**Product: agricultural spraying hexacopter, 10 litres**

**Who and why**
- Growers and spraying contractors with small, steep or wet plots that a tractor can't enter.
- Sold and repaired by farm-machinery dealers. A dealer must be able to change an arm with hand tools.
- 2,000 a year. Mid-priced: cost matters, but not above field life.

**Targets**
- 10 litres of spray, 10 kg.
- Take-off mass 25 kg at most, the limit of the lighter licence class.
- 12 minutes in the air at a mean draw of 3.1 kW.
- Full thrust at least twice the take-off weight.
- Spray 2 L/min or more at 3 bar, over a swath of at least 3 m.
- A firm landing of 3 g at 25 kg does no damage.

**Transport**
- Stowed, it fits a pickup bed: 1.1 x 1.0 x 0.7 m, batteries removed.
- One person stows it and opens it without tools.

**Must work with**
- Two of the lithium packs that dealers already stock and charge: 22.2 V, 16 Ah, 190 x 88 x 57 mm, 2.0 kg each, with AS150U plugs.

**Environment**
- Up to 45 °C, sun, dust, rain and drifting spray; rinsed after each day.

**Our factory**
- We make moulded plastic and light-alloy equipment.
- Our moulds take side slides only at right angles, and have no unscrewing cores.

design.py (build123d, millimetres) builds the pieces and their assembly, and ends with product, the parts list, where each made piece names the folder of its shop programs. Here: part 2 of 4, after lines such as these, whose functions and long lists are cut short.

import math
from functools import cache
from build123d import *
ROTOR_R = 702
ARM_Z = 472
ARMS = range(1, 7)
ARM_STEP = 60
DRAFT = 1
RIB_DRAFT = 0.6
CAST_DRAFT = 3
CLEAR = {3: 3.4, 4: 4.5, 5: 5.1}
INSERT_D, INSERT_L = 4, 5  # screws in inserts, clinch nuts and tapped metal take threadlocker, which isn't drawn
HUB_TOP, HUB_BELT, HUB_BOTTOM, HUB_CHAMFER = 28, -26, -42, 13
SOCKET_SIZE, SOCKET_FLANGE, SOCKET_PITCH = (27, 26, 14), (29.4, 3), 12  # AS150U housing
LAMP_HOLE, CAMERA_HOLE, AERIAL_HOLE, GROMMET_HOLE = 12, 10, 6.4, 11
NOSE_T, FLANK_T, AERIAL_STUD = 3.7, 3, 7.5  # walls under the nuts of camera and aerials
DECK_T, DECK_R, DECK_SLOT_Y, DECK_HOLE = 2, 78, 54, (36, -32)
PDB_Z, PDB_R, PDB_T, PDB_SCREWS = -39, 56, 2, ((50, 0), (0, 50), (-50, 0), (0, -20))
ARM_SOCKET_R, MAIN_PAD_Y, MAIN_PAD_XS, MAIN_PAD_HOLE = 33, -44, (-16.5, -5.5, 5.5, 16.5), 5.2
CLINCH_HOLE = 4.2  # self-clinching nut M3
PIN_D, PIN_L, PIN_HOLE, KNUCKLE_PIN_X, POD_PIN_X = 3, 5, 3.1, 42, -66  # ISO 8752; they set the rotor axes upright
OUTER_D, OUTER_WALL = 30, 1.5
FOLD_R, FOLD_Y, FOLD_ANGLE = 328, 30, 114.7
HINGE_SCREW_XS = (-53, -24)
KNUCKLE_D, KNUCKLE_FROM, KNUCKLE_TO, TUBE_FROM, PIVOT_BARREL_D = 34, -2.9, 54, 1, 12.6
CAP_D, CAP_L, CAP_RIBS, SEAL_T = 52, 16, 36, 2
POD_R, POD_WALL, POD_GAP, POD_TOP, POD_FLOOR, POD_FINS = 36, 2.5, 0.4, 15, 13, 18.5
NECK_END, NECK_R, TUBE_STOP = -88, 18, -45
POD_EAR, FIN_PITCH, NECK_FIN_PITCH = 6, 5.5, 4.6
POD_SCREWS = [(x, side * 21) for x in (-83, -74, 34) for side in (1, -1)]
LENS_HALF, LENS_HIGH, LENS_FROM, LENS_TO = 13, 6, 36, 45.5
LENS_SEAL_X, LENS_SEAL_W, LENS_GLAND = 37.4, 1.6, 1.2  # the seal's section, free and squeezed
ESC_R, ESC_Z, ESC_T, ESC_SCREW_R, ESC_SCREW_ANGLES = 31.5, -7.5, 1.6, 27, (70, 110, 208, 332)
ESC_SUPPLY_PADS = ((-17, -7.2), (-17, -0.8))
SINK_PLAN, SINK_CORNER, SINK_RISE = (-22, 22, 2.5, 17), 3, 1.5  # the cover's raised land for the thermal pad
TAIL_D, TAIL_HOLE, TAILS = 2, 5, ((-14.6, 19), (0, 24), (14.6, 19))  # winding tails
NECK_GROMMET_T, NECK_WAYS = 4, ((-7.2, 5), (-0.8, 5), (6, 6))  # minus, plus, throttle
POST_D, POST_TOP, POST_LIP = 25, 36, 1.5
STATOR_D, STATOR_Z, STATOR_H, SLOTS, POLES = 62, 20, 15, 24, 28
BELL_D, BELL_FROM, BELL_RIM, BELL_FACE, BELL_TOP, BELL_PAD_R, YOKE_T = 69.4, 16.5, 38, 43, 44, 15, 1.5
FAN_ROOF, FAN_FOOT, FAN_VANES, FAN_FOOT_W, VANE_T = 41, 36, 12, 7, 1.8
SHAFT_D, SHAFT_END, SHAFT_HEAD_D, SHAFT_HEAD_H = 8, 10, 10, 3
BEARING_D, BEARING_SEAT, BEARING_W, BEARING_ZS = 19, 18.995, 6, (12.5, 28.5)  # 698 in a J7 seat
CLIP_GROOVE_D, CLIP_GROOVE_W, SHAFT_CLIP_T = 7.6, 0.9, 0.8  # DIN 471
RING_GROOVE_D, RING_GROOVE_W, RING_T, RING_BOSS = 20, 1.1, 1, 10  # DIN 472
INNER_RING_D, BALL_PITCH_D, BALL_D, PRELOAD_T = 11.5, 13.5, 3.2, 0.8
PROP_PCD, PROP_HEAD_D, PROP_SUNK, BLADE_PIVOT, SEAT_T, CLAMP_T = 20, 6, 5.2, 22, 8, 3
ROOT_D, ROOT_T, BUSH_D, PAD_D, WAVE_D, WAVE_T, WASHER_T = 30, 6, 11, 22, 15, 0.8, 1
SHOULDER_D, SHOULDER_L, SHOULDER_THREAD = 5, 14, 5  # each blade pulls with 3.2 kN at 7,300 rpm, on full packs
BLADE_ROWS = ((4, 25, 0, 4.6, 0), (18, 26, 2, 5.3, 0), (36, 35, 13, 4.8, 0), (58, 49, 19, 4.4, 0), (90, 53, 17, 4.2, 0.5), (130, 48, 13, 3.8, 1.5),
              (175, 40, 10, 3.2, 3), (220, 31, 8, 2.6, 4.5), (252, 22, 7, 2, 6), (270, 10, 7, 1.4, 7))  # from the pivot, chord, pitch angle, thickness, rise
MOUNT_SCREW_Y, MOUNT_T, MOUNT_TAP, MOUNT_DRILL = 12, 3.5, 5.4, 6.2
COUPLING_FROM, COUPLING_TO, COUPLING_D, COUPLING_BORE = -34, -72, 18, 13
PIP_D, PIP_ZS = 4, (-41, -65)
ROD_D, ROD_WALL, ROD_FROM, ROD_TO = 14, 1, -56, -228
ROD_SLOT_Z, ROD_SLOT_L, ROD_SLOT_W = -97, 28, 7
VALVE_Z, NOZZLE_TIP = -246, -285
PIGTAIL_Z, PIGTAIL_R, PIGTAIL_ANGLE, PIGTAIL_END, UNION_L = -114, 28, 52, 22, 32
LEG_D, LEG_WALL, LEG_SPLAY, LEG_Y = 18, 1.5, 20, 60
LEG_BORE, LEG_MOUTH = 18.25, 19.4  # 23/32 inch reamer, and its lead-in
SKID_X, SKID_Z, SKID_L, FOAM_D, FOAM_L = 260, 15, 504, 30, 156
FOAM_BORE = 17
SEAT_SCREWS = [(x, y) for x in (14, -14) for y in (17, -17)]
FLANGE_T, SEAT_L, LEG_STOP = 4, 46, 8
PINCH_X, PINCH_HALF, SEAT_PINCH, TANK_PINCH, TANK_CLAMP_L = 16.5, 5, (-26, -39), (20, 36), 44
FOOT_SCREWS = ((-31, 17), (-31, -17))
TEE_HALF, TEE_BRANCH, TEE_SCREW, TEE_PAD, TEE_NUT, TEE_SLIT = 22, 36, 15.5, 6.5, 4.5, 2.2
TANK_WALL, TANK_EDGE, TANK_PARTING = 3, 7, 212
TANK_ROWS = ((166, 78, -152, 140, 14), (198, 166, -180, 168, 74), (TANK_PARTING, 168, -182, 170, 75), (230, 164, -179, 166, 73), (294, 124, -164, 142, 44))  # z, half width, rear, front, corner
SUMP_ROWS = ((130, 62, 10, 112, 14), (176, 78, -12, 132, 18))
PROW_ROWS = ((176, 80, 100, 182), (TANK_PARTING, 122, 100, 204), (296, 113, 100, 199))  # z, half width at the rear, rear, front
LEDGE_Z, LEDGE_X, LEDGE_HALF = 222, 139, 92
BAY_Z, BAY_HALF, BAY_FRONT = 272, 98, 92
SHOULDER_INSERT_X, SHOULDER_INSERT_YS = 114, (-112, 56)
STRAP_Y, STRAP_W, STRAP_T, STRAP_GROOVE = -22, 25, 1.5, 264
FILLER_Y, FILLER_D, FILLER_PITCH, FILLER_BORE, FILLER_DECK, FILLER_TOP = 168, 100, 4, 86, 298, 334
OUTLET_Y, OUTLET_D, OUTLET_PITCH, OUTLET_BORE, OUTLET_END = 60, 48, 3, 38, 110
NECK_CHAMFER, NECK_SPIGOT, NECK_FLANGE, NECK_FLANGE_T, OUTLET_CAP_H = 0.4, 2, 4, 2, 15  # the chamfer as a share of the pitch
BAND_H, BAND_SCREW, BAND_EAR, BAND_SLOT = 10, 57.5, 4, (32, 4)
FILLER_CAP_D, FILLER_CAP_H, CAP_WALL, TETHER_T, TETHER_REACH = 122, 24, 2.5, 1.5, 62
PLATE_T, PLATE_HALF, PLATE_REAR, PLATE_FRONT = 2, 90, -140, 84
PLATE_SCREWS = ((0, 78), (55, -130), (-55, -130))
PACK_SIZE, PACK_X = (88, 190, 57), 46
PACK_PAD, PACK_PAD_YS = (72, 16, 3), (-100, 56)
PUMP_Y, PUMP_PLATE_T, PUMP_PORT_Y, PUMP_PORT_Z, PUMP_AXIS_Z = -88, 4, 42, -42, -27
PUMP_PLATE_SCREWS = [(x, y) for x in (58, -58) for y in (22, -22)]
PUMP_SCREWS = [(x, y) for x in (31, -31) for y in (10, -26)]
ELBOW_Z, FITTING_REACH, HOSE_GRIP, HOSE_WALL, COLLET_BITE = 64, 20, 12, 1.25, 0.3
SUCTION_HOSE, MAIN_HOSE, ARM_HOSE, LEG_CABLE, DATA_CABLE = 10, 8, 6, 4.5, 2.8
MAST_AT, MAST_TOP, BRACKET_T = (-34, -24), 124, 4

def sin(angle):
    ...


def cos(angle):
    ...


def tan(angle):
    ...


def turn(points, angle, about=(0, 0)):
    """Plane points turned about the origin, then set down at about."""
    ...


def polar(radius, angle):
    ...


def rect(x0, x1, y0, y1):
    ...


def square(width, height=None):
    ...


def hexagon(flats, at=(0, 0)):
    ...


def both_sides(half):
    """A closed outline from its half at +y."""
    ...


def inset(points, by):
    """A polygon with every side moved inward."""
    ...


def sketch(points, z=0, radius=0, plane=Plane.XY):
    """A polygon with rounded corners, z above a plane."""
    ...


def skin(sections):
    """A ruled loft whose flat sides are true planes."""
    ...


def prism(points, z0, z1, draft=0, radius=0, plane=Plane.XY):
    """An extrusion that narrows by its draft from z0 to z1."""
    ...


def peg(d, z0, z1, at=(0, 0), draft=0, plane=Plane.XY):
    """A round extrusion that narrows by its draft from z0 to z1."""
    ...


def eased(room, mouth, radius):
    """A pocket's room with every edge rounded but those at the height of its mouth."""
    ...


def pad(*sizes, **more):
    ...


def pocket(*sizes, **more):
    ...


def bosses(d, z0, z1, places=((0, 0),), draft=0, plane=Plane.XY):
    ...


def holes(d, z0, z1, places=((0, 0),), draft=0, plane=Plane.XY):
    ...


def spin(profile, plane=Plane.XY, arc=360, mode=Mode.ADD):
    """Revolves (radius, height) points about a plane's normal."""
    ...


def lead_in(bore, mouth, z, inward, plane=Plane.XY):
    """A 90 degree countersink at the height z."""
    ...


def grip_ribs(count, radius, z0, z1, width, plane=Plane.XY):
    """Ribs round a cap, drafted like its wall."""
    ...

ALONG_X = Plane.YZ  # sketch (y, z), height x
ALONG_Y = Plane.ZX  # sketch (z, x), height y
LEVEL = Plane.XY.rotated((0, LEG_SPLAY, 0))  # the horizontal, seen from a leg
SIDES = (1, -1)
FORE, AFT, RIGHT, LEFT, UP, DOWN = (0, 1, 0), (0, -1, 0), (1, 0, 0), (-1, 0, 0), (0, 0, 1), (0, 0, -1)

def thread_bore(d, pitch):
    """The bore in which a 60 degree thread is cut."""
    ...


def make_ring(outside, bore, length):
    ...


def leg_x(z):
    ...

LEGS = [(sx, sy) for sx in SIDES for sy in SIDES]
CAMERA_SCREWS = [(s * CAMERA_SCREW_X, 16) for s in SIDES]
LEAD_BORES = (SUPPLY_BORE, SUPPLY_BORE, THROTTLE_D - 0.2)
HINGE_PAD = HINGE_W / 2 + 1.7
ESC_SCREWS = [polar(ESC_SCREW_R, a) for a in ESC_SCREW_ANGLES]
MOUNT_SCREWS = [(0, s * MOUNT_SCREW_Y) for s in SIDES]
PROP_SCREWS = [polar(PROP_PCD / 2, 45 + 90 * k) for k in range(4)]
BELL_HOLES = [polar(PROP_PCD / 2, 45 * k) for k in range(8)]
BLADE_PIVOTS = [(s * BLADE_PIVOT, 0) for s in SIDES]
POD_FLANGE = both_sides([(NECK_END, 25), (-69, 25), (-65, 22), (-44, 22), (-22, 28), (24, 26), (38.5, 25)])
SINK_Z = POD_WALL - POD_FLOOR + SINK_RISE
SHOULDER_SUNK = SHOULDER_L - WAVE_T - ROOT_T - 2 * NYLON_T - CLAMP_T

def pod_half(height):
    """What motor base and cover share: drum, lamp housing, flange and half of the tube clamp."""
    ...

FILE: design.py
def make_motor_base(machined=True):
    roof, stock = POD_TOP - POD_WALL, 0 if machined else 0.4
    seat = POST_TOP - POST_LIP
    with BuildPart() as base:
        add(pod_half(POD_TOP))
        spin([(0, roof), (14.5, roof), (14.2, STATOR_Z + stock), (POST_D / 2 + 2 * stock, STATOR_Z + stock), (POST_D / 2 + stock, POST_TOP - 0.8), (POST_D / 2 - 0.5, POST_TOP), (0, POST_TOP)] if stock else
             [(0, roof), (14.5, roof), (14.2, STATOR_Z), (POST_D / 2, STATOR_Z), (POST_D / 2, POST_TOP - 0.45), (POST_D / 2 - 0.5, POST_TOP), (0, POST_TOP)])
        bosses(6, ESC_Z + ESC_T, roof, ESC_SCREWS, -2)
        bosses(POST_D - 1, roof, RING_BOSS, draft=CAST_DRAFT)
        holes(TAIL_HOLE, roof, POD_TOP, TAILS, CAST_DRAFT)
        holes(15, seat - stock, POST_TOP, draft=CAST_DRAFT)
        if machined:
            spin([(0, RING_BOSS), (BEARING_D / 2 + 0.3, RING_BOSS), (BEARING_SEAT / 2, RING_BOSS + 0.3), (BEARING_SEAT / 2, seat), (0, seat)], mode=Mode.SUBTRACT)
            holes(RING_GROOVE_D, BEARING_ZS[0] - RING_T, BEARING_ZS[0] - RING_T + RING_GROOVE_W)
            holes(PIN_D, OUTER_D / 2 - 1, NECK_R, [(POD_PIN_X, 0)])
            holes(CLEAR[3], POD_GAP, POD_EAR, POD_SCREWS)
            holes(3, ESC_Z + ESC_T, ESC_Z + ESC_T + 7, ESC_SCREWS)
            holes(2.5, ESC_Z + ESC_T, ESC_Z + ESC_T + 9, ESC_SCREWS)
        else:
            holes(BEARING_D - 0.6, RING_BOSS, seat - stock, draft=2)
    return base.part


def make_pod_cover(machined=True):
    """Drawn fins up; it is fitted turned over."""
    with BuildPart() as cover:
        add(pod_half(POD_FLOOR))
        spans = [(x, math.sqrt((POD_R - 2) ** 2 - (abs(x) + 1) ** 2)) for x in (FIN_PITCH * k for k in range(-5, 6))]
        add([prism(rect(x - 1.1, x + 1.1, -y, y), POD_FLOOR, POD_FINS, 4) for x, y in spans])
        bosses(11, POD_FLOOR, POD_FINS, MOUNT_SCREWS, 4)
        pad([(x, -y) for x, y in rect(*SINK_PLAN)], -SINK_Z, POD_FLOOR - POD_WALL, -2 * CAST_DRAFT, SINK_CORNER)
        if machined:
            holes(3, 0, POD_FINS, POD_SCREWS)
            holes(3, POD_FINS, POD_FINS - MOUNT_TAP, MOUNT_SCREWS)
            holes(2.5, POD_FINS, POD_FINS - MOUNT_DRILL, MOUNT_SCREWS)
    return cover.part


def make_pod_gasket():
    """One side of the pod's joint; its ends press into the neck grommet and the lens seal."""
    neck, lens, end = OUTER_D / 2 - OUTER_WALL, LENS_HALF + LENS_GLAND - 0.1, LENS_SEAL_X + SEAL_T + 0.6
    with BuildPart() as gasket:
        with BuildSketch():
            add(sketch(POD_FLANGE, radius=3))
            Circle(POD_R)
            Polygon(*rect(30, end, 0, 16), align=None)
            Circle(POD_R - POD_WALL - 0.5, mode=Mode.SUBTRACT)
            Polygon((-66, OUTER_D / 2 + 0.2), (TUBE_STOP + 0.2, OUTER_D / 2 + 0.2), (TUBE_STOP + 0.2, neck), (0, neck), (0, lens), (end, lens), (end, 50), (-66, 50), align=None, mode=Mode.INTERSECT)
        extrude(amount=1)
        holes(CLEAR[3], 0, 1, POD_SCREWS[-2:-1])
    return gasket.part


def make_lens_seal():
    """A frame that is stretched over the lens and squeezed by both castings."""
    bore = inset(square(2 * LENS_HALF, 2 * LENS_HIGH), 0.1)
    with BuildPart() as seal:
        pad(inset(bore, -LENS_SEAL_W), 0, SEAL_T, radius=0.5)
        pocket(bore, 0, SEAL_T, radius=1)
    return seal.part


def make_pod_lens():
    length = LENS_TO - LENS_FROM
    with BuildPart() as lens:
        pad(square(2 * LENS_HALF, 2 * LENS_HIGH), 0, length, RIB_DRAFT, 1)
        fillet(faces().sort_by(Axis.Z)[-1].edges(), 0.8)
        pocket(square(2 * LENS_HALF - 3, 2 * LENS_HIGH - 3), 0, length - 1.5, DRAFT, 1)
        add([prism(rect(x - 0.6, x + 0.6, -LENS_HIGH - 1, LENS_HIGH + 1), length, length - 0.4, 30) for x in (-7.5, -2.5, 2.5, 7.5)], mode=Mode.SUBTRACT)  # flutes
    return lens.part


def make_thermal_pad():
    """Under the transistors and shunts; the cover squeezes it by 0.5."""
    with BuildPart() as sheet:
        pad(rect(*SINK_PLAN), 0, ESC_Z - SINK_Z + 0.5, radius=SINK_CORNER)
    return sheet.part


def make_neck_grommet():
    """Shuts the pod against the tube, and seals on each lead."""
    with BuildPart() as grommet:
        bosses(OUTER_D - 2 * OUTER_WALL + 1, 0, NECK_GROMMET_T, draft=4)
        for place, bore in zip(NECK_WAYS, LEAD_BORES):
            holes(bore, 0, NECK_GROMMET_T, [place])
    return grommet.part


def make_controller_board():
    with BuildPart() as board:
        bosses(2 * ESC_R, 0, ESC_T)
        holes(3.2, 0, ESC_T, ESC_SCREWS)
        holes(TAIL_D + 0.4, 0, ESC_T, TAILS)
        holes(2.8, 0, ESC_T, ESC_SUPPLY_PADS)
    return board.part


def make_distribution_board():
    with BuildPart() as board:
        bosses(2 * PDB_R, 0, PDB_T)
        holes(3.2, 0, PDB_T, PDB_SCREWS)
        holes(MAIN_PAD_HOLE, 0, PDB_T, [(x, MAIN_PAD_Y) for x in MAIN_PAD_XS])
        holes(4.5, 0, PDB_T, [p for n in ARMS for p in turn([(ARM_SOCKET_R, s * 3.6) for s in SIDES], ARM_STEP * n)])  # XT60
        holes(2.7, 0, PDB_T, [(side * DECK_HOLE[0], DECK_HOLE[1] + s * 2.5) for side in SIDES for s in SIDES])  # XT30
    return board.part


BELL_SPIGOT = BELL_D / 2 - YOKE_T - 0.03
BELL_NOSE_Z = BEARING_ZS[1] + BEARING_W + PRELOAD_T
BELL_INSIDE = [(5.9, BELL_RIM), (13, BELL_RIM), (16, FAN_ROOF)]


def make_bell(machined=True):  # balanced with its magnet ring, by putty that isn't drawn
    """A closed top over a radial fan: it draws air in under the magnet ring, up through the windings and out between its feet."""
    rim, stock = BELL_D / 2, 0 if machined else 0.5
    if machined:
        disc = [(SHAFT_D / 2, BELL_NOSE_Z), (5.7, BELL_NOSE_Z), *BELL_INSIDE, (rim, FAN_ROOF), (rim, BELL_FACE - 0.8), (rim - 0.8, BELL_FACE), (BELL_PAD_R + 1, BELL_FACE), (BELL_PAD_R, BELL_TOP), (SHAFT_D / 2, BELL_TOP)]
        seat = [(BELL_SPIGOT - 0.3, FAN_FOOT), (BELL_SPIGOT, FAN_FOOT + 0.3), (BELL_SPIGOT, BELL_RIM), (rim, BELL_RIM), (rim, FAN_ROOF)]
    else:
        disc = [(3.3, BELL_NOSE_Z - stock), (5.67, BELL_NOSE_Z - stock), *BELL_INSIDE, (rim + stock + 0.2, FAN_ROOF), (rim + stock, BELL_FACE + stock),
                (BELL_PAD_R + 1.2, BELL_FACE + stock), (BELL_PAD_R + 0.2, BELL_TOP + stock), (2.9, BELL_TOP + stock)]
        seat = [(BELL_SPIGOT + stock, FAN_FOOT), (BELL_SPIGOT + stock + 0.1, BELL_RIM - stock), (rim + stock, BELL_RIM - stock), (rim + stock + 0.2, FAN_ROOF)]
    spokes = lambda start, end, width, foot: [prism(turn(rect(start, end, -width / 2, width / 2), 360 * k / FAN_VANES), FAN_ROOF, foot, CAST_DRAFT) for k in range(FAN_VANES)]
    with BuildPart() as bell:
        spin([(BELL_SPIGOT - 3, FAN_ROOF), (BELL_SPIGOT - 2, FAN_FOOT), *seat])
        add(Compound(spokes(20, rim + 2, FAN_FOOT_W, FAN_FOOT)), mode=Mode.INTERSECT)
        spin(disc)
        add(spokes(12.5, BELL_SPIGOT - 1, VANE_T, BELL_RIM + 0.2))
        if machined:
            holes(3, BELL_NOSE_Z, BELL_TOP, BELL_HOLES)
    return bell.part


SHAFT_PRESS_D, SHAFT_SLIDE_D = SHAFT_D + 0.03, SHAFT_D - 0.01  # tight in the bell; g6 in the bearings, whose inner rings slide under the preload


def make_shaft():
    r, groove, top = SHAFT_SLIDE_D / 2, BEARING_ZS[0], BELL_TOP + SHAFT_HEAD_H
    with BuildPart() as shaft:
        spin([(0, SHAFT_END), (r - 0.4, SHAFT_END), (r, SHAFT_END + 0.4), (r, groove - CLIP_GROOVE_W), (CLIP_GROOVE_D / 2, groove - CLIP_GROOVE_W), (CLIP_GROOVE_D / 2, groove), (r, groove),
              (r, BELL_NOSE_Z), (SHAFT_PRESS_D / 2, BELL_NOSE_Z + 0.5), (SHAFT_PRESS_D / 2, BELL_TOP), (SHAFT_HEAD_D / 2, BELL_TOP), (SHAFT_HEAD_D / 2, top), (0, top)])
    return shaft.part


SPACER_SIZE = (BEARING_D - 0.1, 16.5, BEARING_ZS[1] - BEARING_ZS[0] - BEARING_W)


def make_bearing_spacer():
    return make_ring(*SPACER_SIZE)


def blade_plate(waist):
    """The outline of both propeller plates: round ends about the pivots, and a wider middle."""
    end = PAD_D / 2
    lean = math.degrees(math.asin((waist - end) / BLADE_PIVOT))
    with BuildSketch() as plate:
        Circle(waist)
        with Locations(*BLADE_PIVOTS):
            Circle(end)
        flank = [(BLADE_PIVOT + end * sin(lean), end * cos(lean)), (waist * sin(lean), waist * cos(lean))]
        Polygon(*both_sides([*flank, *((-x, y) for x, y in reversed(flank))]), align=None)
    return plate.sketch


def make_blade_seat():
    with BuildPart() as seat:
        extrude(blade_plate(BELL_PAD_R), SEAT_T)
        holes(SHAFT_HEAD_D + 0.2, 0, SEAT_T)
        holes(CLEAR[3], 0, SEAT_T, PROP_SCREWS)
        holes(PROP_HEAD_D, SEAT_T, SEAT_T - PROP_SUNK, PROP_SCREWS)
        holes(4, 0, SEAT_T, BLADE_PIVOTS)
        holes(SHOULDER_D, SEAT_T, SEAT_T - SHOULDER_SUNK, BLADE_PIVOTS)  # the shoulders take the pull, not the threads
    return seat.part


def make_blade_clamp():
    with BuildPart() as clamp:
        extrude(blade_plate(12), CLAMP_T)
        holes(14, 0, CLAMP_T)
        holes(SHOULDER_D, 0, CLAMP_T, BLADE_PIVOTS)
    return clamp.part


def blade_plane(row, hand):
    """A blade section's plane: its x runs along the chord toward the leading edge."""
    station, _, pitch, _, rise = row
    return Plane((station, 0, rise), (0, hand * cos(pitch), sin(pitch)), (hand, 0, 0))


def make_blade(hand):
    """hand 1 turns anticlockwise from above, -1 clockwise."""
    sections = []
    for row in BLADE_ROWS:
        _, chord, pitch, thick, _ = row
        under = 0.5 if pitch < 5 else 0.15
        nose, land = chord * (0.5 if pitch < 5 else 0.4), 0.4
        face = lambda way, share: [(nose - at * chord, way * (land + full * share * (thick - 2 * land))) for at, full in ((0, 0), (0.08, 0.6), (0.33, 1), (0.7, 0.62), (1, 0))]
        upper, lower = face(1, 1 - under), face(-1, under)[::-1]
        edges = [Edge.make_spline([Vector(p) for p in upper], parameters=[0, 0.1, 0.35, 0.7, 1]), Edge.make_line(upper[-1], lower[0]),
                 Edge.make_spline([Vector(p) for p in lower], parameters=[0, 0.3, 0.65, 0.9, 1]), Edge.make_line(lower[-1], upper[0])]
        sections.append(blade_plane(row, hand) * Face(Wire(edges)))
    with BuildPart() as blade:
        loft(sections)
        spin([(0, -ROOT_T / 2), (ROOT_D / 2 - 0.05, -ROOT_T / 2), (ROOT_D / 2, 0), (ROOT_D / 2 - 0.05, ROOT_T / 2), (0, ROOT_T / 2)])
        holes(BUSH_D - 0.08, -ROOT_T / 2, ROOT_T / 2)
    return blade.part


def make_blade_ccw():
    return make_blade(1)


def make_blade_cw():
    return make_blade(-1)


# ---- Drop rods
def make_rod_mount(drilled=True):
    top, neck, end = -POD_FINS, COUPLING_FROM, COUPLING_FROM - 16
    with BuildPart() as mount:
        spin([(6, top), (16.5, top), (16.4, top - MOUNT_T), (8.8, top - MOUNT_T), (8.5, neck), (ROD_D / 2 + 0.15, neck), (ROD_D / 2, end + 0.6), (ROD_D / 2 - 0.6, end), (4.6, end)])
        add([skin([sketch(rect(s * 7.5, s * x, -t, t), z) for x, t, z in ((16, 1.2, top - MOUNT_T), (8.6, 0.9, neck + 0.5))]) for s in SIDES])
        holes(CLEAR[3], top, top - MOUNT_T, MOUNT_SCREWS)
        if drilled:
            holes(PIP_D, -ROD_D, ROD_D, [(0, PIP_ZS[0])], plane=ALONG_X)
    return mount.part


def make_rod_coupling():
    """Stretched over mount and rod; its pips sit in their cross holes."""
    bore, outside, stop = COUPLING_BORE / 2, COUPLING_D / 2, COUPLING_FROM - 16
    with BuildPart() as coupling:
        spin([(bore, COUPLING_FROM), (outside, COUPLING_FROM), (outside - 0.4, COUPLING_TO), (bore, COUPLING_TO), (bore, ROD_FROM), (bore - 1.2, ROD_FROM), (bore - 1.2, stop), (bore, stop)])
        for s in SIDES:
            bosses(PIP_D + 0.1, s * ROD_D / 2, s * (bore - 1), [(0, z) for z in PIP_ZS], plane=ALONG_X)
    return coupling.part


def make_drop_rod():
    with BuildPart() as rod:
        bosses(ROD_D, ROD_TO, ROD_FROM)
        holes(ROD_D - 2 * ROD_WALL, ROD_TO, ROD_FROM)
        with BuildSketch(ALONG_X), Locations((0, ROD_SLOT_Z)):
            SlotOverall(ROD_SLOT_L, ROD_SLOT_W, rotation=90)
        extrude(amount=-ROD_D, mode=Mode.SUBTRACT)
        holes(PIP_D, -ROD_D, ROD_D, [(0, PIP_ZS[1])], plane=ALONG_X)
    return rod.part


# ---- Landing gear; z runs up the leg, x outward
def pinch_half(z):
    """Half the width across a collar's drafted ears."""
    return PINCH_HALF - (abs(z) + 10) * tan(RIB_DRAFT)


def collar(length):
    """A leg collar's barrel and ears, from the level face outward."""
    start = -math.copysign(10, length)
    bosses(LEG_D + 7, start, length, draft=RIB_DRAFT)
    pad(rect(5, PINCH_X + 5, -PINCH_HALF, PINCH_HALF), start, length, RIB_DRAFT, 1.5)
    split(bisect_by=LEVEL, keep=Keep.TOP if length > 0 else Keep.BOTTOM)


def make_leg_seat(drilled=True):
    with BuildPart() as seat:
        pad(rect(-2.5, 2.5, 18, 22.4), 3, -3, RIB_DRAFT)  # pad for the gate
        collar(-SEAT_L)
        pad(rect(-19, 20, -22, 22), 0, -FLANGE_T, LEG_SPLAY + 2, 5, LEVEL)
        holes(LEG_D - 0.3, -SEAT_L, -LEG_STOP, draft=RIB_DRAFT)
        holes(LEG_D - 3, -LEG_STOP, 10, draft=DRAFT)
        pocket(rect(0, 30, -1.3, 1.3), -SEAT_L, 2, RIB_DRAFT)
        if drilled:
            holes(LEG_D, -SEAT_L, -LEG_STOP)
            holes(LEG_BORE, -SEAT_L, -LEG_STOP - 1)
            lead_in(LEG_BORE, LEG_MOUTH, -SEAT_L, 1)
            holes(LEG_D, -LEG_STOP, 2 - LEG_STOP, draft=59)
            holes(CLEAR[3], -6, 6, [(z, PINCH_X) for z in SEAT_PINCH], plane=ALONG_Y)
            holes(CLEAR[3], 0, -FLANGE_T, SEAT_SCREWS, plane=LEVEL)
    return seat.part


def make_tank_clamp(drilled=True):
    with BuildPart() as clamp:
        pad(rect(-30, -25, 20, 23.9), 5, 12.5, RIB_DRAFT)  # pad for the gate
        collar(TANK_CLAMP_L)
        pad(both_sides([(-37.5, 23.5), (-24, 23.5), (-2, 10)]), 0, FLANGE_T, LEG_SPLAY + 2, 4, LEVEL)
        add(skin([sketch(rect(-34, -8, -2, 2), FLANGE_T - 1, plane=LEVEL), sketch(rect(-12.5, -8, -1.4, 1.4), 32)]))  # gusset
        holes(LEG_D - 0.3, TANK_CLAMP_L, -10, draft=RIB_DRAFT)
        pocket(rect(0, 30, -1.3, 1.3), TANK_CLAMP_L, -12, RIB_DRAFT)
        if drilled:
            holes(LEG_BORE, TANK_CLAMP_L, -10)
            lead_in(LEG_BORE, LEG_MOUTH, TANK_CLAMP_L, -1)
            holes(CLEAR[3], -6, 6, [(z, PINCH_X) for z in TANK_PINCH], plane=ALONG_Y)
            holes(CLEAR[4], 0, FLANGE_T, FOOT_SCREWS, plane=LEVEL)
    return clamp.part


TEE_STOP = LEG_D / 2 + 2
TEE_SCREWS = [(s * TEE_SCREW, TEE_SCREW) for s in SIDES]


def tee_cores():
    """The cored bore of the through tube, and that of the branch with the slit."""
    through = peg(LEG_D - 0.3, TEE_HALF, -TEE_HALF, draft=RIB_DRAFT, plane=ALONG_X)
    with BuildPart() as branch:
        bosses(LEG_D - 0.3, TEE_BRANCH, TEE_STOP, draft=RIB_DRAFT, plane=ALONG_Y)
        bosses(LEG_D - 3, TEE_STOP, 0, draft=DRAFT, plane=ALONG_Y)
        pad(square(TEE_SLIT, 2 * TEE_HALF + 4), TEE_BRANCH, 0, RIB_DRAFT, plane=ALONG_Y)
    return through, branch.part


def make_tee(drilled=True):
    """The through tube lies along x, the branch along y; two screws draw the slit shut on both."""
    cores = tee_cores()
    with BuildPart() as tee:
        bosses(LEG_D + 6, -TEE_HALF, TEE_HALF, plane=ALONG_X)
        bosses(LEG_D + 5.6, 0, TEE_BRANCH, plane=ALONG_Y)
        for s in SIDES:
            pad(rect(-TEE_SCREW - 5, TEE_SCREW + 5, 2, TEE_SCREW + 5), 0, s * TEE_PAD, DRAFT, 4.5)
        add(cores, mode=Mode.SUBTRACT)
        holes(CLEAR[3], -TEE_PAD, TEE_PAD, TEE_SCREWS)
        add([prism(turn(hexagon(5.6), 30, at), -TEE_NUT, -TEE_PAD - 3, -DRAFT) for at in TEE_SCREWS], mode=Mode.SUBTRACT)
        if drilled:
            holes(LEG_BORE, -TEE_HALF, TEE_HALF, plane=ALONG_X)
            for s in SIDES:
                lead_in(LEG_BORE, LEG_MOUTH, s * TEE_HALF, -s, ALONG_X)
            holes(LEG_BORE, TEE_BRANCH, TEE_STOP + 1, plane=ALONG_Y)
            lead_in(LEG_BORE, LEG_MOUTH, TEE_BRANCH, -1, ALONG_Y)
            holes(LEG_D, TEE_BRANCH, TEE_STOP, plane=ALONG_Y)
            holes(LEG_D, TEE_STOP, TEE_STOP - 1.5, draft=59, plane=ALONG_Y)
    return tee.part


LEG_L = (ARM_Z + HUB_BELT - SKID_Z) / cos(LEG_SPLAY) - LEG_STOP - TEE_STOP


def make_skid_sleeve():
    return make_ring(FOAM_D, FOAM_BORE, FOAM_L)


def make_skid_plug():
    stem = LEG_D / 2 - LEG_WALL
    rings = [point for z in (-3, -6, -9) for point in ((stem, z + 0.6), (stem + 0.4, z), (stem, z - 1.4))]
    with BuildPart() as plug:
        spin([(0, 3), (FOAM_D / 2 - 3, 3), (FOAM_D / 2 - 1, 1.5), (FOAM_D / 2 - 1, 0), (stem, 0), *rings, (stem, -11), (stem - 1, -12), (5.2, -12), (5, 0), (0, 0)])
    return plug.part


# ---- Tank
def tank_section(z, half, rear, front, corner):
    run = 0.8 * corner
    right = [(half - corner, rear), (half, rear + run), (half, front - run), (half - corner, front)]
    return sketch([*right, *((-x, y) for x, y in reversed(right))], z)


def softened(solid, grow):
    """A faceted body with its faces moved out by grow and its edges rounded."""
    with BuildPart() as body:
        add(solid)
        offset(amount=-TANK_EDGE, kind=Kind.INTERSECTION)
        offset(amount=TANK_EDGE + grow, kind=Kind.ARC)
    return body.part


@cache
def tank_form(less=0):
    """The tank's outside, or with less its inside."""
    with BuildPart() as form:
        add(softened(skin([tank_section(*row) for row in TANK_ROWS]), -less))
        add(softened(skin([tank_section(*row) for row in SUMP_ROWS]), -less))
        add(softened(skin([sketch([(wide, rear), (wide - 0.6 * (front - rear), front), (0.6 * (front - rear) - wide, front), (-wide, rear)], z) for z, wide, rear, front in PROW_ROWS]), -less))
        hollows = [prism(rect(-BAY_HALF, BAY_HALF, -220, BAY_FRONT), BAY_Z, 320, -15), prism(rect(-200, 200, STRAP_Y - 30, STRAP_Y + 30), BAY_Z + 5, 330, -20),
                   prism(rect(1 - BAY_HALF, BAY_HALF - 1, STRAP_Y - 20, STRAP_Y + 20), STRAP_GROOVE, 330, -5),  # it stops short of the shoulders, which vent the rear to the filler
                   *(prism(rect(s * LEDGE_X, s * 220, -LEDGE_HALF, LEDGE_HALF), LEDGE_Z, 310, -8) for s in SIDES)]
        for hollow in hollows:
            add(softened(hollow, less), mode=Mode.SUBTRACT)
        # Filler turret
        turret = [(-40, 172), (34, 172), (72, TANK_PARTING - 5), (72.5, TANK_PARTING), (66, FILLER_DECK), (-40, FILLER_DECK)]
        filler = Plane.XZ.shift_origin((0, 0, 0)).offset(-FILLER_Y)
        revolve(sketch(inset(turret, less), radius=TANK_EDGE - less, plane=filler) & sketch(rect(0, 100, 0, 400), plane=filler), Axis((0, FILLER_Y, 0), (0, 0, 1)))
    return form.part


TANK_FLOOR, SUMP_FLOOR = TANK_ROWS[0][0], SUMP_ROWS[0][0]
TANK_INSERT_D, TANK_INSERT_L, TANK_SOCKET_L = 7, 10, 10.5
FOOT_INSERTS = [(sx * (leg_x(LEDGE_Z) + x), sy * LEG_Y + y) for sx, sy in LEGS for x, y in FOOT_SCREWS]
PUMP_INSERTS = turn(PUMP_PLATE_SCREWS, 0, (0, PUMP_Y))
TANK_INSERTS = [(at, z, way) for places, z, way in ((FOOT_INSERTS, LEDGE_Z, 1), (PLATE_SCREWS, BAY_Z, 1), (PUMP_INSERTS, TANK_FLOOR, -1)) for at in places]


SPARE_INSERTS = [((s * SHOULDER_INSERT_X, y), TANK_ROWS[-1][0], 1) for s in SIDES for y in SHOULDER_INSERT_YS]
INSERT_PLACES = [Pos(*at, z) * Rot(90 - 90 * up, 0, 0) for at, z, up in TANK_INSERTS + SPARE_INSERTS]


def insert_socket(grow=0):
    """The blind socket that a pin in the mould leaves for a heat-set insert; grown, the closed boss that the melt forms round it."""
    mouth, foot = TANK_INSERT_D / 2 + 0.05 + grow, -TANK_SOCKET_L - grow
    blend = [(mouth, -grow - 1.3), (mouth + 1.2, 0.2 - grow), (mouth + 1.2, 0)] if grow else [(mouth, 0)]
    with BuildPart() as form:
        spin([(0, foot), (mouth - TANK_SOCKET_L * tan(RIB_DRAFT), foot), *blend, (0, 0)])
        if grow:
            fillet(edges().sort_by(Axis.Z)[0], grow)
    return form.part


def make_tank():  # rotationally moulded: blown, it would keep a blow hole on its parting line and thin to 0.8 at the shoulders
    with BuildPart() as tank:
        add(tank_form())
        add(tank_form(TANK_WALL) - [place * insert_socket(TANK_WALL) for place in INSERT_PLACES], mode=Mode.SUBTRACT)
        add([place * insert_socket() for place in INSERT_PLACES], mode=Mode.SUBTRACT)
        holes(FILLER_BORE + 2 * NECK_SPIGOT, FILLER_DECK - 5, FILLER_DECK, [(0, FILLER_Y)])
        holes(OUTLET_BORE + 2 * NECK_SPIGOT, SUMP_FLOOR, SUMP_FLOOR + 5, [(0, OUTLET_Y)])
    return tank.part


FILLER_NECK, OUTLET_NECK = (FILLER_D, FILLER_PITCH, FILLER_BORE, FILLER_TOP - FILLER_DECK), (OUTLET_D, OUTLET_PITCH, OUTLET_BORE, SUMP_FLOOR - OUTLET_END)


def neck_form(d, pitch, bore, length):  # a two-part mould that draws along the necks can't release their threads, so they are spin-welded on
    """Spigot and flange are the weld's faces."""
    chamfer, spigot, flange = NECK_CHAMFER * pitch, bore / 2 + NECK_SPIGOT, d / 2 + NECK_FLANGE
    with BuildPart() as neck:
        spin([(bore / 2, -TANK_WALL), (spigot, -TANK_WALL), (spigot, 0), (flange, 0), (flange, NECK_FLANGE_T), (d / 2, NECK_FLANGE_T), (d / 2, length - chamfer), (d / 2 - chamfer, length), (bore / 2, length)])
    return neck.part


def make_filler_neck():
    return neck_form(*FILLER_NECK)


def make_outlet_neck():
    return neck_form(*OUTLET_NECK)


def make_filler_cap(threaded=True):
    """Its origin lies on the face that presses the seal."""
    rim, hem, thread = FILLER_CAP_D / 2, CAP_WALL - FILLER_CAP_H, FILLER_D / 2
    bore = thread if threaded else thread_bore(FILLER_D, FILLER_PITCH) / 2
    flutes = [polar(rim + 16, 30 * k + 15) for k in range(12)]
    with BuildPart() as cap:
        spin([(0, CAP_WALL), (rim - 3, CAP_WALL), (rim - 0.5, 0), (rim, hem), (rim - 3.4, hem), (rim - 4, -0.5), (thread + 3.4, -0.5), (thread + 3.1, hem), (thread + 0.8, hem), (bore + 0.2 * (not threaded), hem + 0.8 + thread - bore), (bore, 0), (0, 0)])
        holes(35, hem, CAP_WALL, flutes, -DRAFT)
        spin([(46, CAP_WALL), (47, CAP_WALL + 1.2), (53, CAP_WALL + 1.2), (54, CAP_WALL)])
        add([prism(turn(rect(10, 49, -3, 3), 90 * k), CAP_WALL, CAP_WALL + 1.2, 20) for k in range(4)])
        bosses(32, CAP_WALL, CAP_WALL + 1.2, draft=20)
        bosses(14, CAP_WALL, CAP_WALL + 1.5 + TETHER_T)
        holes(8, 0, 10)
    return cap.part


FILLER_CAP_Z = FILLER_TOP + SEAL_T - 0.3
TETHER_Z = FILLER_CAP_Z + CAP_WALL + 1.3
TETHER_FOOT = FILLER_DECK + NECK_FLANGE_T
TETHER_BEND = (TETHER_Z - TETHER_FOOT - TETHER_T) / 2
TETHER_W, TETHER_EYES = 14, ((FILLER_D + 16, FILLER_D + 1), (28, 14.6))
OUTLET_CAP_Z = OUTLET_END - SEAL_T + 0.3
OUTLET_THREAD = 13.16  # G1/4


def make_tether():
    rise = TETHER_Z - TETHER_FOOT
    with BuildPart() as tether:
        with BuildSketch(ALONG_X), Locations((TETHER_REACH, TETHER_T + TETHER_BEND)):
            Circle(TETHER_BEND + TETHER_T)
            Circle(TETHER_BEND, mode=Mode.SUBTRACT)
            Rectangle(40, 80, align=(Align.MAX, Align.CENTER), mode=Mode.SUBTRACT)
        extrude(amount=TETHER_W / 2, both=True)
        for z, (outside, bore) in zip((0, rise), TETHER_EYES):
            pad(rect(-TETHER_W / 2, TETHER_W / 2, 0, TETHER_REACH), z, z + TETHER_T)
            bosses(outside, z, z + TETHER_T)
            holes(bore, z, z + TETHER_T)
    return tether.part


def band_slot(side):
    return Solid.extrude(ALONG_X * SlotOverall(*BAND_SLOT).face(), (side * FILLER_D, 0, 0))


def make_neck_band(drilled=True):
    """A slit band under the filler cap; its screw clamps it on the neck, over the tether's eye."""
    slots = [band_slot(s) for s in SIDES]
    with BuildPart() as band:
        for s in SIDES:
            bosses(FILLER_D + 6, 0, s * BAND_H / 2, draft=DRAFT)
            pad(rect(-BAND_EAR, BAND_EAR, FILLER_D / 2, BAND_SCREW + 4.5), 0, s * BAND_H / 2, RIB_DRAFT)
        for s in SIDES:
            holes(FILLER_D + 0.1, 0, s * BAND_H / 2, draft=-RIB_DRAFT)
            pocket(rect(-1, 1, 0, BAND_SCREW + 5), 0, s * BAND_H / 2, -DRAFT)
        add(slots, mode=Mode.SUBTRACT)
        if drilled:
            holes(CLEAR[3], -BAND_EAR, BAND_EAR, [(BAND_SCREW, 0)], plane=ALONG_X)
    return band.part

def make_outlet_cap(threaded=True):
    """Its origin lies on the face that presses the seal; it is fitted turned over."""
    thread, hem = OUTLET_D / 2, -OUTLET_CAP_H
    bore = thread if threaded else thread_bore(OUTLET_D, OUTLET_PITCH) / 2
    with BuildPart() as cap:
        spin([(0, 9), (9.5, 9), (9.7, CAP_WALL), (thread + 1.5, CAP_WALL), (thread + 2.7, 1), (thread + 3, hem), (thread + 0.6, hem), (bore + 0.14 * (not threaded), hem + 0.6 + thread - bore), (bore, 0), (0, 0)])
        grip_ribs(20, thread + 3, hem, 0, 3)
        holes(OUTLET_THREAD if threaded else 11, 0, 9, draft=0 if threaded else DRAFT)
    return cap.part


def make_filler_seal():
    return make_ring(FILLER_D - 1, FILLER_BORE - 2, SEAL_T)


def make_outlet_seal():
    return make_ring(OUTLET_D - 1, OUTLET_BORE + 2.5, SEAL_T)


PLATE_SLOT_W, PLATE_SLOT_PITCH, PLATE_SLOT_ROWS = 5, 16, 9
PLATE_CHEVRONS = [((s * 36, -88), 54, s * 30) for s in SIDES]  # middle, length, angle
PLATE_STRAP_SLOTS = [((x, STRAP_Y + y), 32, 90) for x in (-82, -72, 0, 72, 82) for y in (-62, 0, 62)]


def make_battery_plate():
    with BuildPart() as plate:
        with BuildSketch():
            Polygon(*turn(both_sides([(PLATE_FRONT, PLATE_HALF - 14), (PLATE_FRONT - 14, PLATE_HALF), (PLATE_REAR, PLATE_HALF), (PLATE_REAR, 42), (PLATE_REAR - 32, 28)]), 90), align=None)
            fillet(vertices(), 6)
            rows = [((x, y + PLATE_SLOT_PITCH * k), length, angle) for (x, y), length, angle in PLATE_CHEVRONS for k in range(PLATE_SLOT_ROWS)]
            for at, length, angle in rows + PLATE_STRAP_SLOTS:
                with Locations(at):
                    SlotOverall(length, PLATE_SLOT_W, rotation=angle, mode=Mode.SUBTRACT)
            with Locations((0, PLATE_REAR - 20)):
                SlotOverall(36, 10, mode=Mode.SUBTRACT)
        extrude(amount=PLATE_T)
        holes(CLEAR[4], 0, PLATE_T, PLATE_SCREWS)
    return plate.part


def make_pack_pad():
    """Self-adhesive anti-slip rubber; it also lifts the packs clear of the plate's screws."""
    with BuildPart() as strip:
        pad(square(*PACK_PAD[:2]), 0, PACK_PAD[2], radius=3)
    return strip.part


def make_pump_plate():
    with BuildPart() as plate:
        with BuildSketch():
            RectangleRounded(134, 68, 8)
            RectangleRounded(44, 44, 8, mode=Mode.SUBTRACT)
        extrude(amount=PUMP_PLATE_T)
        holes(CLEAR[4], 0, PUMP_PLATE_T, PUMP_PLATE_SCREWS)
        holes(3, 0, PUMP_PLATE_T, PUMP_SCREWS)
    return plate.part


def make_mast_bracket():
    first, last = HINGE_SCREW_XS
    with BuildPart() as bracket:
        pad([(first - 5, 6), (first - 5, -6), (MAST_AT[0] - 8, MAST_AT[1] - 8), (last + 4, MAST_AT[1] - 8), (last + 4, 6)], 0, BRACKET_T, radius=4)
        holes(CLEAR[3], 0, BRACKET_T, [(x, 0) for x in HINGE_SCREW_XS])
        holes(4, 0, BRACKET_T, [MAST_AT])
    return bracket.part


# ---- Bought parts, to their catalogue sizes
HEADS = {"ISO4762": {3: (5.5, 3, 2.5), 4: (7, 4, 3)}, "ISO7380": {3: (5.7, 1.65, 2), 4: (7.6, 2.2, 2.5), 5: (9.5, 2.75, 3)}}  # across, high, key
NUTS = {3: (5.5, 2.4, 4), 4: (7, 3.2, 5), 5: (8, 4.7, 6.2)}  # flats, thread, overall


def make_screw(standard, d, length):
    across, high, key = HEADS[standard][d]
    head = [(across / 2, 0.9 * high), (0.45 * across, high)] if standard == "ISO4762" else [(across / 2, 0.15 * high), (0.455 * across, 0.4 * high), (0.36 * across, 0.75 * high), (0.22 * across, high)]
    with BuildPart() as screw:
        spin([(0, -length), (0.38 * d, -length), (d / 2, 0.12 * d - length), (d / 2, 0), (across / 2, 0), *head, (0, high)])
        pocket(hexagon(key), high, 0.45 * high)
    return screw.part


def make_tapping_screw():
    with BuildPart() as screw:
        spin([(0, -9.5), (0.3, -9.5), (1.45, -7.2), (1.45, 0), (2.75, 0), (2.75, 1.4), (1.8, 2.4), (0, 2.4)])
        add([prism(turn(square(3, 0.7), a), 2.4, 1.1) for a in (0, 90)], mode=Mode.SUBTRACT)
    return screw.part


def make_blade_screw():
    with BuildPart() as screw:
        spin([(0, -SHOULDER_L - SHOULDER_THREAD), (2, -SHOULDER_L - SHOULDER_THREAD), (2, -SHOULDER_L), (SHOULDER_D / 2 - 0.02, -SHOULDER_L), (SHOULDER_D / 2 - 0.02, 0), (4.5, 0), (4.5, 2), (4, 2.5), (0, 2.5)])
        pocket(hexagon(3), 2.5, 0.5)
    return screw.part


def make_nut(d):
    flats, thread, overall = NUTS[d]
    with BuildPart() as nut:
        pad(hexagon(flats), 0, thread)
        bosses(0.94 * flats, thread, overall, draft=15)
        holes(d, 0, overall)
    return nut.part


def make_thin_nut():
    with BuildPart() as nut:
        pad(hexagon(10), 0, 3)
        holes(6, 0, 3)
    return nut.part


def make_clinch_nut():
    with BuildPart() as nut:
        spin([(1.5, -0.9), (CLINCH_HOLE / 2, -0.9), (CLINCH_HOLE / 2, 0), (3.15, 0), (3.15, 1.5), (1.5, 1.5)])
    return nut.part


def make_insert():
    with BuildPart() as insert:
        spin(rect(1.5, INSERT_D / 2, -INSERT_L, 0))
    return insert.part


def make_tank_insert():
    with BuildPart() as insert:
        spin([(2, -TANK_INSERT_L), (TANK_INSERT_D / 2 - 0.4, -TANK_INSERT_L), (TANK_INSERT_D / 2, 1.5 - TANK_INSERT_L), (TANK_INSERT_D / 2, 0), (2, 0)])
    return insert.part


def make_outer_ring():
    with BuildPart() as ring:
        spin([(6.6, 0.3), (8, 0.3), (8, 0), (BEARING_D / 2, 0), (BEARING_D / 2, BEARING_W), (8, BEARING_W), (8, BEARING_W - 0.3), (5.8, BEARING_W - 0.3), (5.8, 0.3)])
        with Locations((0, 0, BEARING_W / 2)):
            Torus(BALL_PITCH_D / 2, BALL_D / 2)  # seals, balls and cage are one with the outer ring
    return ring.part


def make_inner_ring():
    with BuildPart() as ring:
        spin(rect(SHAFT_D / 2, INNER_RING_D / 2, 0, BEARING_W))
        with Locations((0, 0, BEARING_W / 2)):
            Torus(BALL_PITCH_D / 2, BALL_D / 2 + 0.05, mode=Mode.SUBTRACT)
    return ring.part


def make_circlip(outside, bore, thickness):
    with BuildPart() as clip:
        spin(rect(bore / 2, outside / 2, 0, thickness))
        pocket(rect(0, outside, -bore / 10, bore / 10), 0, thickness)
    return clip.part


OUTER_L = ROTOR_R + TUBE_STOP - FOLD_R - TUBE_FROM


def make_outer_tube():
    """Its origin lies at the fold pivot's station."""
    with BuildPart() as tube:
        spin(rect(OUTER_D / 2 - OUTER_WALL, OUTER_D / 2, TUBE_FROM, TUBE_FROM + OUTER_L), ALONG_X)
        holes(PIN_HOLE, 0, OUTER_D, [(0, KNUCKLE_PIN_X)], plane=ALONG_Y)
        holes(PIN_HOLE, 0, OUTER_D, [(ROTOR_R - FOLD_R + POD_PIN_X, 0)])
    return tube.part


def make_main_socket():
    _, length, height = SOCKET_SIZE
    with BuildPart() as socket:
        add(make_case(SOCKET_SIZE, 1, [((0, -length / 2, height / 2), AFT, "AS150")]))
        chamfer(faces().sort_by(Axis.Z)[0].edges(), 0.6)
        add(eased(prism(turn(square(*SOCKET_FLANGE), 0, (0, (length - SOCKET_FLANGE[1]) / 2)), 0, height), height, 1))
    return socket.part


def make_stator():
    with BuildPart() as stator:
        with BuildSketch(Plane.XY.offset(STATOR_Z)):
            Circle(STATOR_D / 2)
            Circle(POST_D / 2 + 0.03, mode=Mode.SUBTRACT)
            with PolarLocations(0, SLOTS):
                Polygon(*both_sides([(19, 0.9), (29.5, 2.3), (30, 0.7), (32, 0.7)]), align=None, mode=Mode.SUBTRACT)
        extrude(amount=STATOR_H)
        add([prism(turn(rect(19.5, 29, -2.2, 2.2), 360 * (k + 0.5) / SLOTS), z, z + up, 20) for k in range(SLOTS) for z, up in ((STATOR_Z, -2.2), (STATOR_Z + STATOR_H, 2.2))])
        bosses(TAIL_D, ESC_Z - 0.8, STATOR_Z - 1, TAILS)
        bosses(2 * TAIL_D, STATOR_Z - 2.5, STATOR_Z - 0.5, TAILS)
    return stator.part


def make_magnet_ring():
    yoke = BELL_D / 2 - YOKE_T
    with BuildPart() as ring:
        spin([(yoke, BELL_FROM), (BELL_D / 2, BELL_FROM), (BELL_D / 2, BELL_RIM - 0.5), (BELL_D / 2 - 0.5, BELL_RIM), (yoke, BELL_RIM)])
        add([prism(turn(rect(STATOR_D / 2 + 0.4, yoke + 0.2, -2.9, 2.9), 360 * k / POLES), STATOR_Z, STATOR_Z + STATOR_H) for k in range(POLES)])
    return ring.part


def make_nozzle_body():
    with BuildPart() as body:
        spin([(0, ROD_TO + 16), (ROD_D / 2 - ROD_WALL - 0.05, ROD_TO + 16), (ROD_D / 2 - ROD_WALL - 0.05, ROD_TO), (8, ROD_TO), (8, -262), (9, -262), (9, -276), (0, -276)])
        spin([(0, 0), (8, 0), (8, 9), (12, 10), (12, 14), (15, 15), (15, 23), (8, 26), (7.5, 34), (0, 34)], ALONG_X.shift_origin((0, 0, VALVE_Z)))
        holes(6, ROD_TO + 2, ROD_TO + 16)
        holes(4, -276, ROD_TO + 2)
    return body.part


def make_nozzle_cap():
    with BuildPart() as cap:
        spin([(9, -264), (11.5, -264), (11.5, -280), (9, -282), (5, -282), (4.5, NOZZLE_TIP), (0.6, NOZZLE_TIP), (0.6, -279), (2, -276), (9, -276)])
        add([prism(turn(rect(10, 14, -2.5, 2.5), 60 * k + 30), -265, -278, radius=1.5) for k in range(6)])
    return cap.part


def pigtail_end(beyond):
    """A point on the line in which the nozzle's hose leaves the rod."""
    return Vector(-PIGTAIL_R * (1 - cos(PIGTAIL_ANGLE)), 0, PIGTAIL_Z + PIGTAIL_R * sin(PIGTAIL_ANGLE)) + PIGTAIL_WAY * beyond


PIGTAIL_WAY = Vector(-sin(PIGTAIL_ANGLE), 0, cos(PIGTAIL_ANGLE))


def make_nozzle_hose():
    start, bend = Vector(0, 0, ROD_TO + 2), Vector(0, 0, PIGTAIL_Z)
    path = Wire([Edge.make_line(start, bend), Edge.make_tangent_arc(bend, (0, 0, 1), pigtail_end(0)), Edge.make_line(pigtail_end(0), pigtail_end(PIGTAIL_END + 12))])
    with BuildPart() as hose:
        with BuildSketch(Plane.XY.offset(start.Z)):
            Circle(3)
            Circle(2, mode=Mode.SUBTRACT)
        sweep(path=path)
    return hose.part


def make_union():
    with BuildPart() as union:
        spin([(3, 0), (5.8, 0), (5.8, 1.5), (4.5, 1.5), (4.5, 3), (6, 3), (6, UNION_L - 3), (4.5, UNION_L - 3), (4.5, UNION_L - 1.5), (5.8, UNION_L - 1.5), (5.8, UNION_L), (2, UNION_L), (2, 12), (3, 12)])
    return union.part


def make_hose_tee(outlets=MAIN_HOSE):
    """Fed at -x; its outlets are +x and +z."""
    ports = ((ALONG_X.reverse(), MAIN_HOSE), (ALONG_X, outlets), (Plane.XY, outlets))
    with BuildPart() as tee:
        for k, (port, hose) in enumerate(ports):
            spin([(0, 0), (5 + (k < 2) / 2, 0), (5.5, 7), (7, 8), (7, 17), (5.5, 17), (5.5, 18.5), (7, 18.5), (7, FITTING_REACH), (0, FITTING_REACH)], port)
            holes(hose - COLLET_BITE, FITTING_REACH - HOSE_GRIP, FITTING_REACH, plane=port)
        holes(5, -FITTING_REACH, FITTING_REACH, plane=ALONG_X)
        holes(4.5, 0, FITTING_REACH)
    return tee.part


ELBOW_TOP, ELBOW_REACH = OUTLET_CAP_Z - 9, 28


def make_elbow():
    with BuildPart() as elbow:
        rise = ELBOW_TOP - ELBOW_Z
        spin([(0, -7), (6.5, -7), (6.5, rise), (OUTLET_THREAD / 2, rise), (OUTLET_THREAD / 2, rise + 8), (0, rise + 8)])
        pad(hexagon(17), rise - 6, rise)
        spin([(0, 0), (6, 0), (6, 7), (8.5, 9), (8.5, 25), (7, 25), (7, 26.5), (8.5, 26.5), (8.5, ELBOW_REACH), (0, ELBOW_REACH)], ALONG_X)
        holes(8, -4.5, rise + 8)
        holes(7.5, 0, ELBOW_REACH, plane=ALONG_X)
        holes(SUCTION_HOSE - COLLET_BITE, ELBOW_REACH - HOSE_GRIP, ELBOW_REACH, plane=ALONG_X)
    return elbow.part


def make_vent():
    seat = CAP_WALL + 1.5 + TETHER_T
    with BuildPart() as vent:
        spin([(1, -2.5), (3.6, -2.5), (4.7, 0), (4.05, 0), (4.05, seat), (17, seat), (17, seat + 3.5), (16, seat + 4.5), (1, seat + 4.5)])
    return vent.part


def make_strainer():
    """The cap clamps its flange on the neck, which stops the seal's squeeze."""
    flange = OUTLET_END - OUTLET_CAP_Z
    with BuildPart() as strainer:
        spin([(OUTLET_BORE / 2 + 1, 0), (OUTLET_BORE / 2 + 1, flange), (OUTLET_BORE / 2 - 0.3, flange), (OUTLET_BORE / 2 - 0.3, 5), (16.5, 5), (15, 30), (0, 30), (0, 29), (14, 29), (15.5, 0)])
        add([prism(turn(rect(12, 18, -1.2, 1.2), 30 * k), 7, 27) for k in range(12)], mode=Mode.SUBTRACT)
    return strainer.part


PUMP_AXIS = ALONG_Y.shift_origin((0, 0, PUMP_AXIS_Z))
PUMP_HALF, PUMP_REAR = 38, -62


def make_pump():
    """Its origin lies on its feet; the head faces the sump."""
    with BuildPart() as pump:
        spin([(0, PUMP_REAR), (19, PUMP_REAR), (22, PUMP_REAR + 3), (22, 18), (0, 18)], PUMP_AXIS)
        pad(turn(square(50), 0, (PUMP_AXIS_Z, 0)), 18, 54, radius=9, plane=ALONG_Y)
        bosses(34, 54, PUMP_REAR + 123, plane=PUMP_AXIS, draft=15)
        bosses(5.5, 54, 56, square(35), plane=PUMP_AXIS)
        pad(rect(-PUMP_HALF, PUMP_HALF, -32, 16), 0, -3, radius=5)
        pad(rect(-14, 14, -32, 16), -3, -12)
        bosses(15, -PUMP_HALF, PUMP_HALF, [(PUMP_PORT_Y, PUMP_PORT_Z)], plane=ALONG_X)
        holes(6.5, -PUMP_HALF, PUMP_HALF, [(PUMP_PORT_Y, PUMP_PORT_Z)], plane=ALONG_X)
        for s, hose in zip(SIDES, (SUCTION_HOSE, MAIN_HOSE)):
            holes(hose - COLLET_BITE, s * PUMP_HALF, s * (PUMP_HALF - HOSE_GRIP), [(PUMP_PORT_Y, PUMP_PORT_Z)], plane=ALONG_X)
        holes(CLEAR[3], 0, -3, PUMP_SCREWS)
        spin([(0, -56.05), (3.03, -56.05), (3.03, -50), (19, -50), (19, 10), (3.03, 10), (3.03, 18), (11, 18), (11, 32), (0, 32)], PUMP_AXIS, mode=Mode.SUBTRACT)
        holes(2, PUMP_AXIS_Z, -52, [(0, 24)])  # weep hole behind the diaphragm
    return pump.part


def make_pump_rotor():
    with BuildPart() as rotor:
        spin([(0, -56), (3, -56), (3, -44), (16, -44), (16, 4), (5, 4), (5, 9.95), (3, 9.95), (3, 22), (0, 22)], PUMP_AXIS)
        bosses(16, 22, 29, [(1.5, 0)], plane=PUMP_AXIS)
    return rotor.part


METER_REACH, METER_TOP = 22, 15


def make_flow_meter():
    with BuildPart() as meter:
        bosses(14, -METER_REACH, METER_REACH, plane=ALONG_X)
        bosses(30, -11, METER_TOP, plane=ALONG_Y)
        holes(5, -METER_REACH, METER_REACH, plane=ALONG_X)
        for s in SIDES:
            holes(MAIN_HOSE - COLLET_BITE, s * METER_REACH, s * (METER_REACH - HOSE_GRIP), plane=ALONG_X)
    return meter.part


def hose_path(start, *through):
    """From the floor of one push-in socket, through points, to the floor of another; a socket's x points out of its mouth."""
    *points, end = through
    (a, out), (b, back) = ((socket.position, socket.x_axis.direction) for socket in (start, end))
    return Wire([Edge.make_line(a - out * HOSE_GRIP, a), Edge.make_spline([a, *map(Vector, points), b], [out, -back], scale=False), Edge.make_line(b, b - back * HOSE_GRIP)])


def make_hose(d, *route):
    path = hose_path(*route)
    with BuildPart() as hose:
        with BuildSketch(Plane(path @ 0, z_dir=path % 0)):
            Circle(d / 2)
            Circle(d / 2 - HOSE_WALL, mode=Mode.SUBTRACT)
        sweep(path=path)
    return hose.part


def make_case(size, radius, sockets=()):
    """A module's case, standing on z = 0, with the mouths of its sockets."""
    with BuildPart() as case:
        pad(square(*size[:2]), 0, size[2], radius=radius)
        chamfer(faces().sort_by(Axis.Z)[-1].edges(), min(radius / 2, 1))
        for at, out, plug in sockets:
            pocket(square(*MOUTHS[plug]), 0, -0.6, plane=Plane(at, (0, 0, 1), out))
    return case.part


def make_pack():
    with BuildPart() as pack:
        pad(turn(square(PACK_SIZE[2], PACK_SIZE[0]), 0, (PACK_SIZE[2] / 2, 0)), -PACK_SIZE[1] / 2, PACK_SIZE[1] / 2, radius=6, plane=ALONG_Y)
        fillet(edges().filter_by(Axis.Y, reverse=True), 3)
    return pack.part


def make_strap():
    """A loop round one pack and half of the battery plate."""
    loop = rect(0, PLATE_T + PACK_PAD[2] + PACK_SIZE[2], -PACK_SIZE[0] / 2, PACK_SIZE[0] / 2)
    with BuildPart() as strap:
        for grow, mode in ((STRAP_T, Mode.ADD), (0, Mode.SUBTRACT)):
            with BuildSketch(ALONG_Y):
                Polygon(*inset(loop, -grow), align=None)
                fillet(vertices().group_by(Axis.X)[-1], 6 + grow)
            extrude(amount=STRAP_W / 2, both=True, mode=mode)
    return strap.part


def make_mast():
    top = MAST_TOP - HINGE_PAD - BRACKET_T
    with BuildPart() as mast:
        spin([(0, -BRACKET_T), (2, -BRACKET_T), (2, 0), (7, 0), (7, 24), (4.5, 28), (4.5, top - 12), (9, top - 4), (22, top - 3), (22, top), (0, top)])
    return mast.part


def make_gnss():
    with BuildPart() as gnss:
        spin([(0, 0), (17, 0), (19, 5), (31, 7), (32, 9), (32, 13), (29, 16), (18, 18), (0, 18)])
    return gnss.part


def make_aerial():
    """Its threaded stud lies along z; the whip hangs toward -y."""
    with BuildPart() as aerial:
        spin([(0, -AERIAL_STUD), (3, -AERIAL_STUD), (3, 0), (5.5, 0), (5.5, 5), (4.5, 5), (4.5, 30), (5.5, 32), (5.5, 46), (0, 46)])
        bosses(9, 0, -128, [(40, 0)], 0.8, ALONG_Y)
    return aerial.part


def make_camera():
    with BuildPart() as camera:
        pad(rect(-28, 28, -14, 20), 0, 3, radius=4)
        pad(rect(-28, 28, -14, 11), 3, 24, 3, 4)
        bosses(14, 24, 29, [(0, -1.5)])
        holes(12, 24, 23, [(s * 17, -1.5) for s in SIDES])
        bosses(CAMERA_HOLE - 0.4, 0, -3, [(0, 6)])
        holes(3.2, 0, 3, CAMERA_SCREWS)
    return camera.part


def make_tail_lamp():
    with BuildPart() as lamp:
        spin([(0, -4), (LAMP_HOLE / 2, -4), (LAMP_HOLE / 2, 0), (7.5, 0), (7.5, 1.5), (3, 1.5), (2, 3.5), (0, 3.5)])
    return lamp.part


def make_grommet(hole, bore, wall=3, lip=1.5):
    r = hole / 2
    with BuildPart() as grommet:
        spin([(bore / 2, lip), (r + lip, lip), (r + lip, 0), (r, 0), (r, -wall), (r + 0.8, -wall), (r - 0.5, -wall - lip - 0.5), (bore / 2, -wall - lip - 0.5)])
    return grommet.part


# ---- Avionics: size, place on the hub, and sockets (place, way out, plug)
MOUTHS = {"Dupont 3": (8, 3), "JST GH 4": (6.6, 4.6), "JST GH 6": (9.2, 4.6), "U.FL": (3, 3), "AS150": (12.2, 25.2)}
DECK_TOP = HUB_TOP + DECK_T
MODULES = {
    "Flight controller": ((40, 54, 16), (0, 0, DECK_TOP), {
        **{name: ((x, -27, 8), AFT, "Dupont 3") for name, x in (("M3", -16), ("M4", -10), ("radio", -3), ("lamp", 3), ("M5", 10), ("M6", 16))},
        "M2": ((-16, 27, 8), FORE, "Dupont 3"), "M1": ((16, 27, 8), FORE, "Dupont 3"), "power": ((-6, 27, 8), FORE, "JST GH 6"), "can": ((5, 27, 8), FORE, "JST GH 4"),
        "pump": ((20, -10, 8), RIGHT, "Dupont 3"), "meter": ((-20, -20, 8), LEFT, "Dupont 3"), "telemetry": ((20, -21, 8), RIGHT, "JST GH 6"), "gauge": ((20, 2, 8), RIGHT, "JST GH 4")}),
    "Power module": ((32, 36, 14), (-44, 10, DECK_TOP), {"out": ((4, 18, 7), FORE, "JST GH 6")}),
    "CAN hub": ((40, 24, 12), (0, 106, HUB_TOP), {"in": ((5, -12, 6), AFT, "JST GH 4"), "gnss": ((20, 0, 6), RIGHT, "JST GH 4")}),
    "Receiver": ((44, 26, 12), (0, -108, HUB_TOP), {
        "out": ((-3, 13, 6), FORE, "Dupont 3"), "camera": ((-16, 13, 6), FORE, "JST GH 4"), "data": ((12, 13, 6), FORE, "JST GH 6"),
        "aerial 1": ((22, 0, 6), RIGHT, "U.FL"), "aerial 2": ((-22, 0, 6), LEFT, "U.FL")}),
}

# ---- Places
HUB = Pos(0, 0, ARM_Z)
FLIP, TO_X, TO_Y = Rot(180, 0, 0), Location(ALONG_X), Rot(-90, 0, 0)
ARM = {n: HUB * Rot(0, 0, ARM_STEP * n) for n in ARMS}
FOLD = {n: ARM[n] * Pos(FOLD_R, 0, 0) for n in ARMS}
POD = {n: ARM[n] * Pos(ROTOR_R, 0, 0) for n in ARMS}
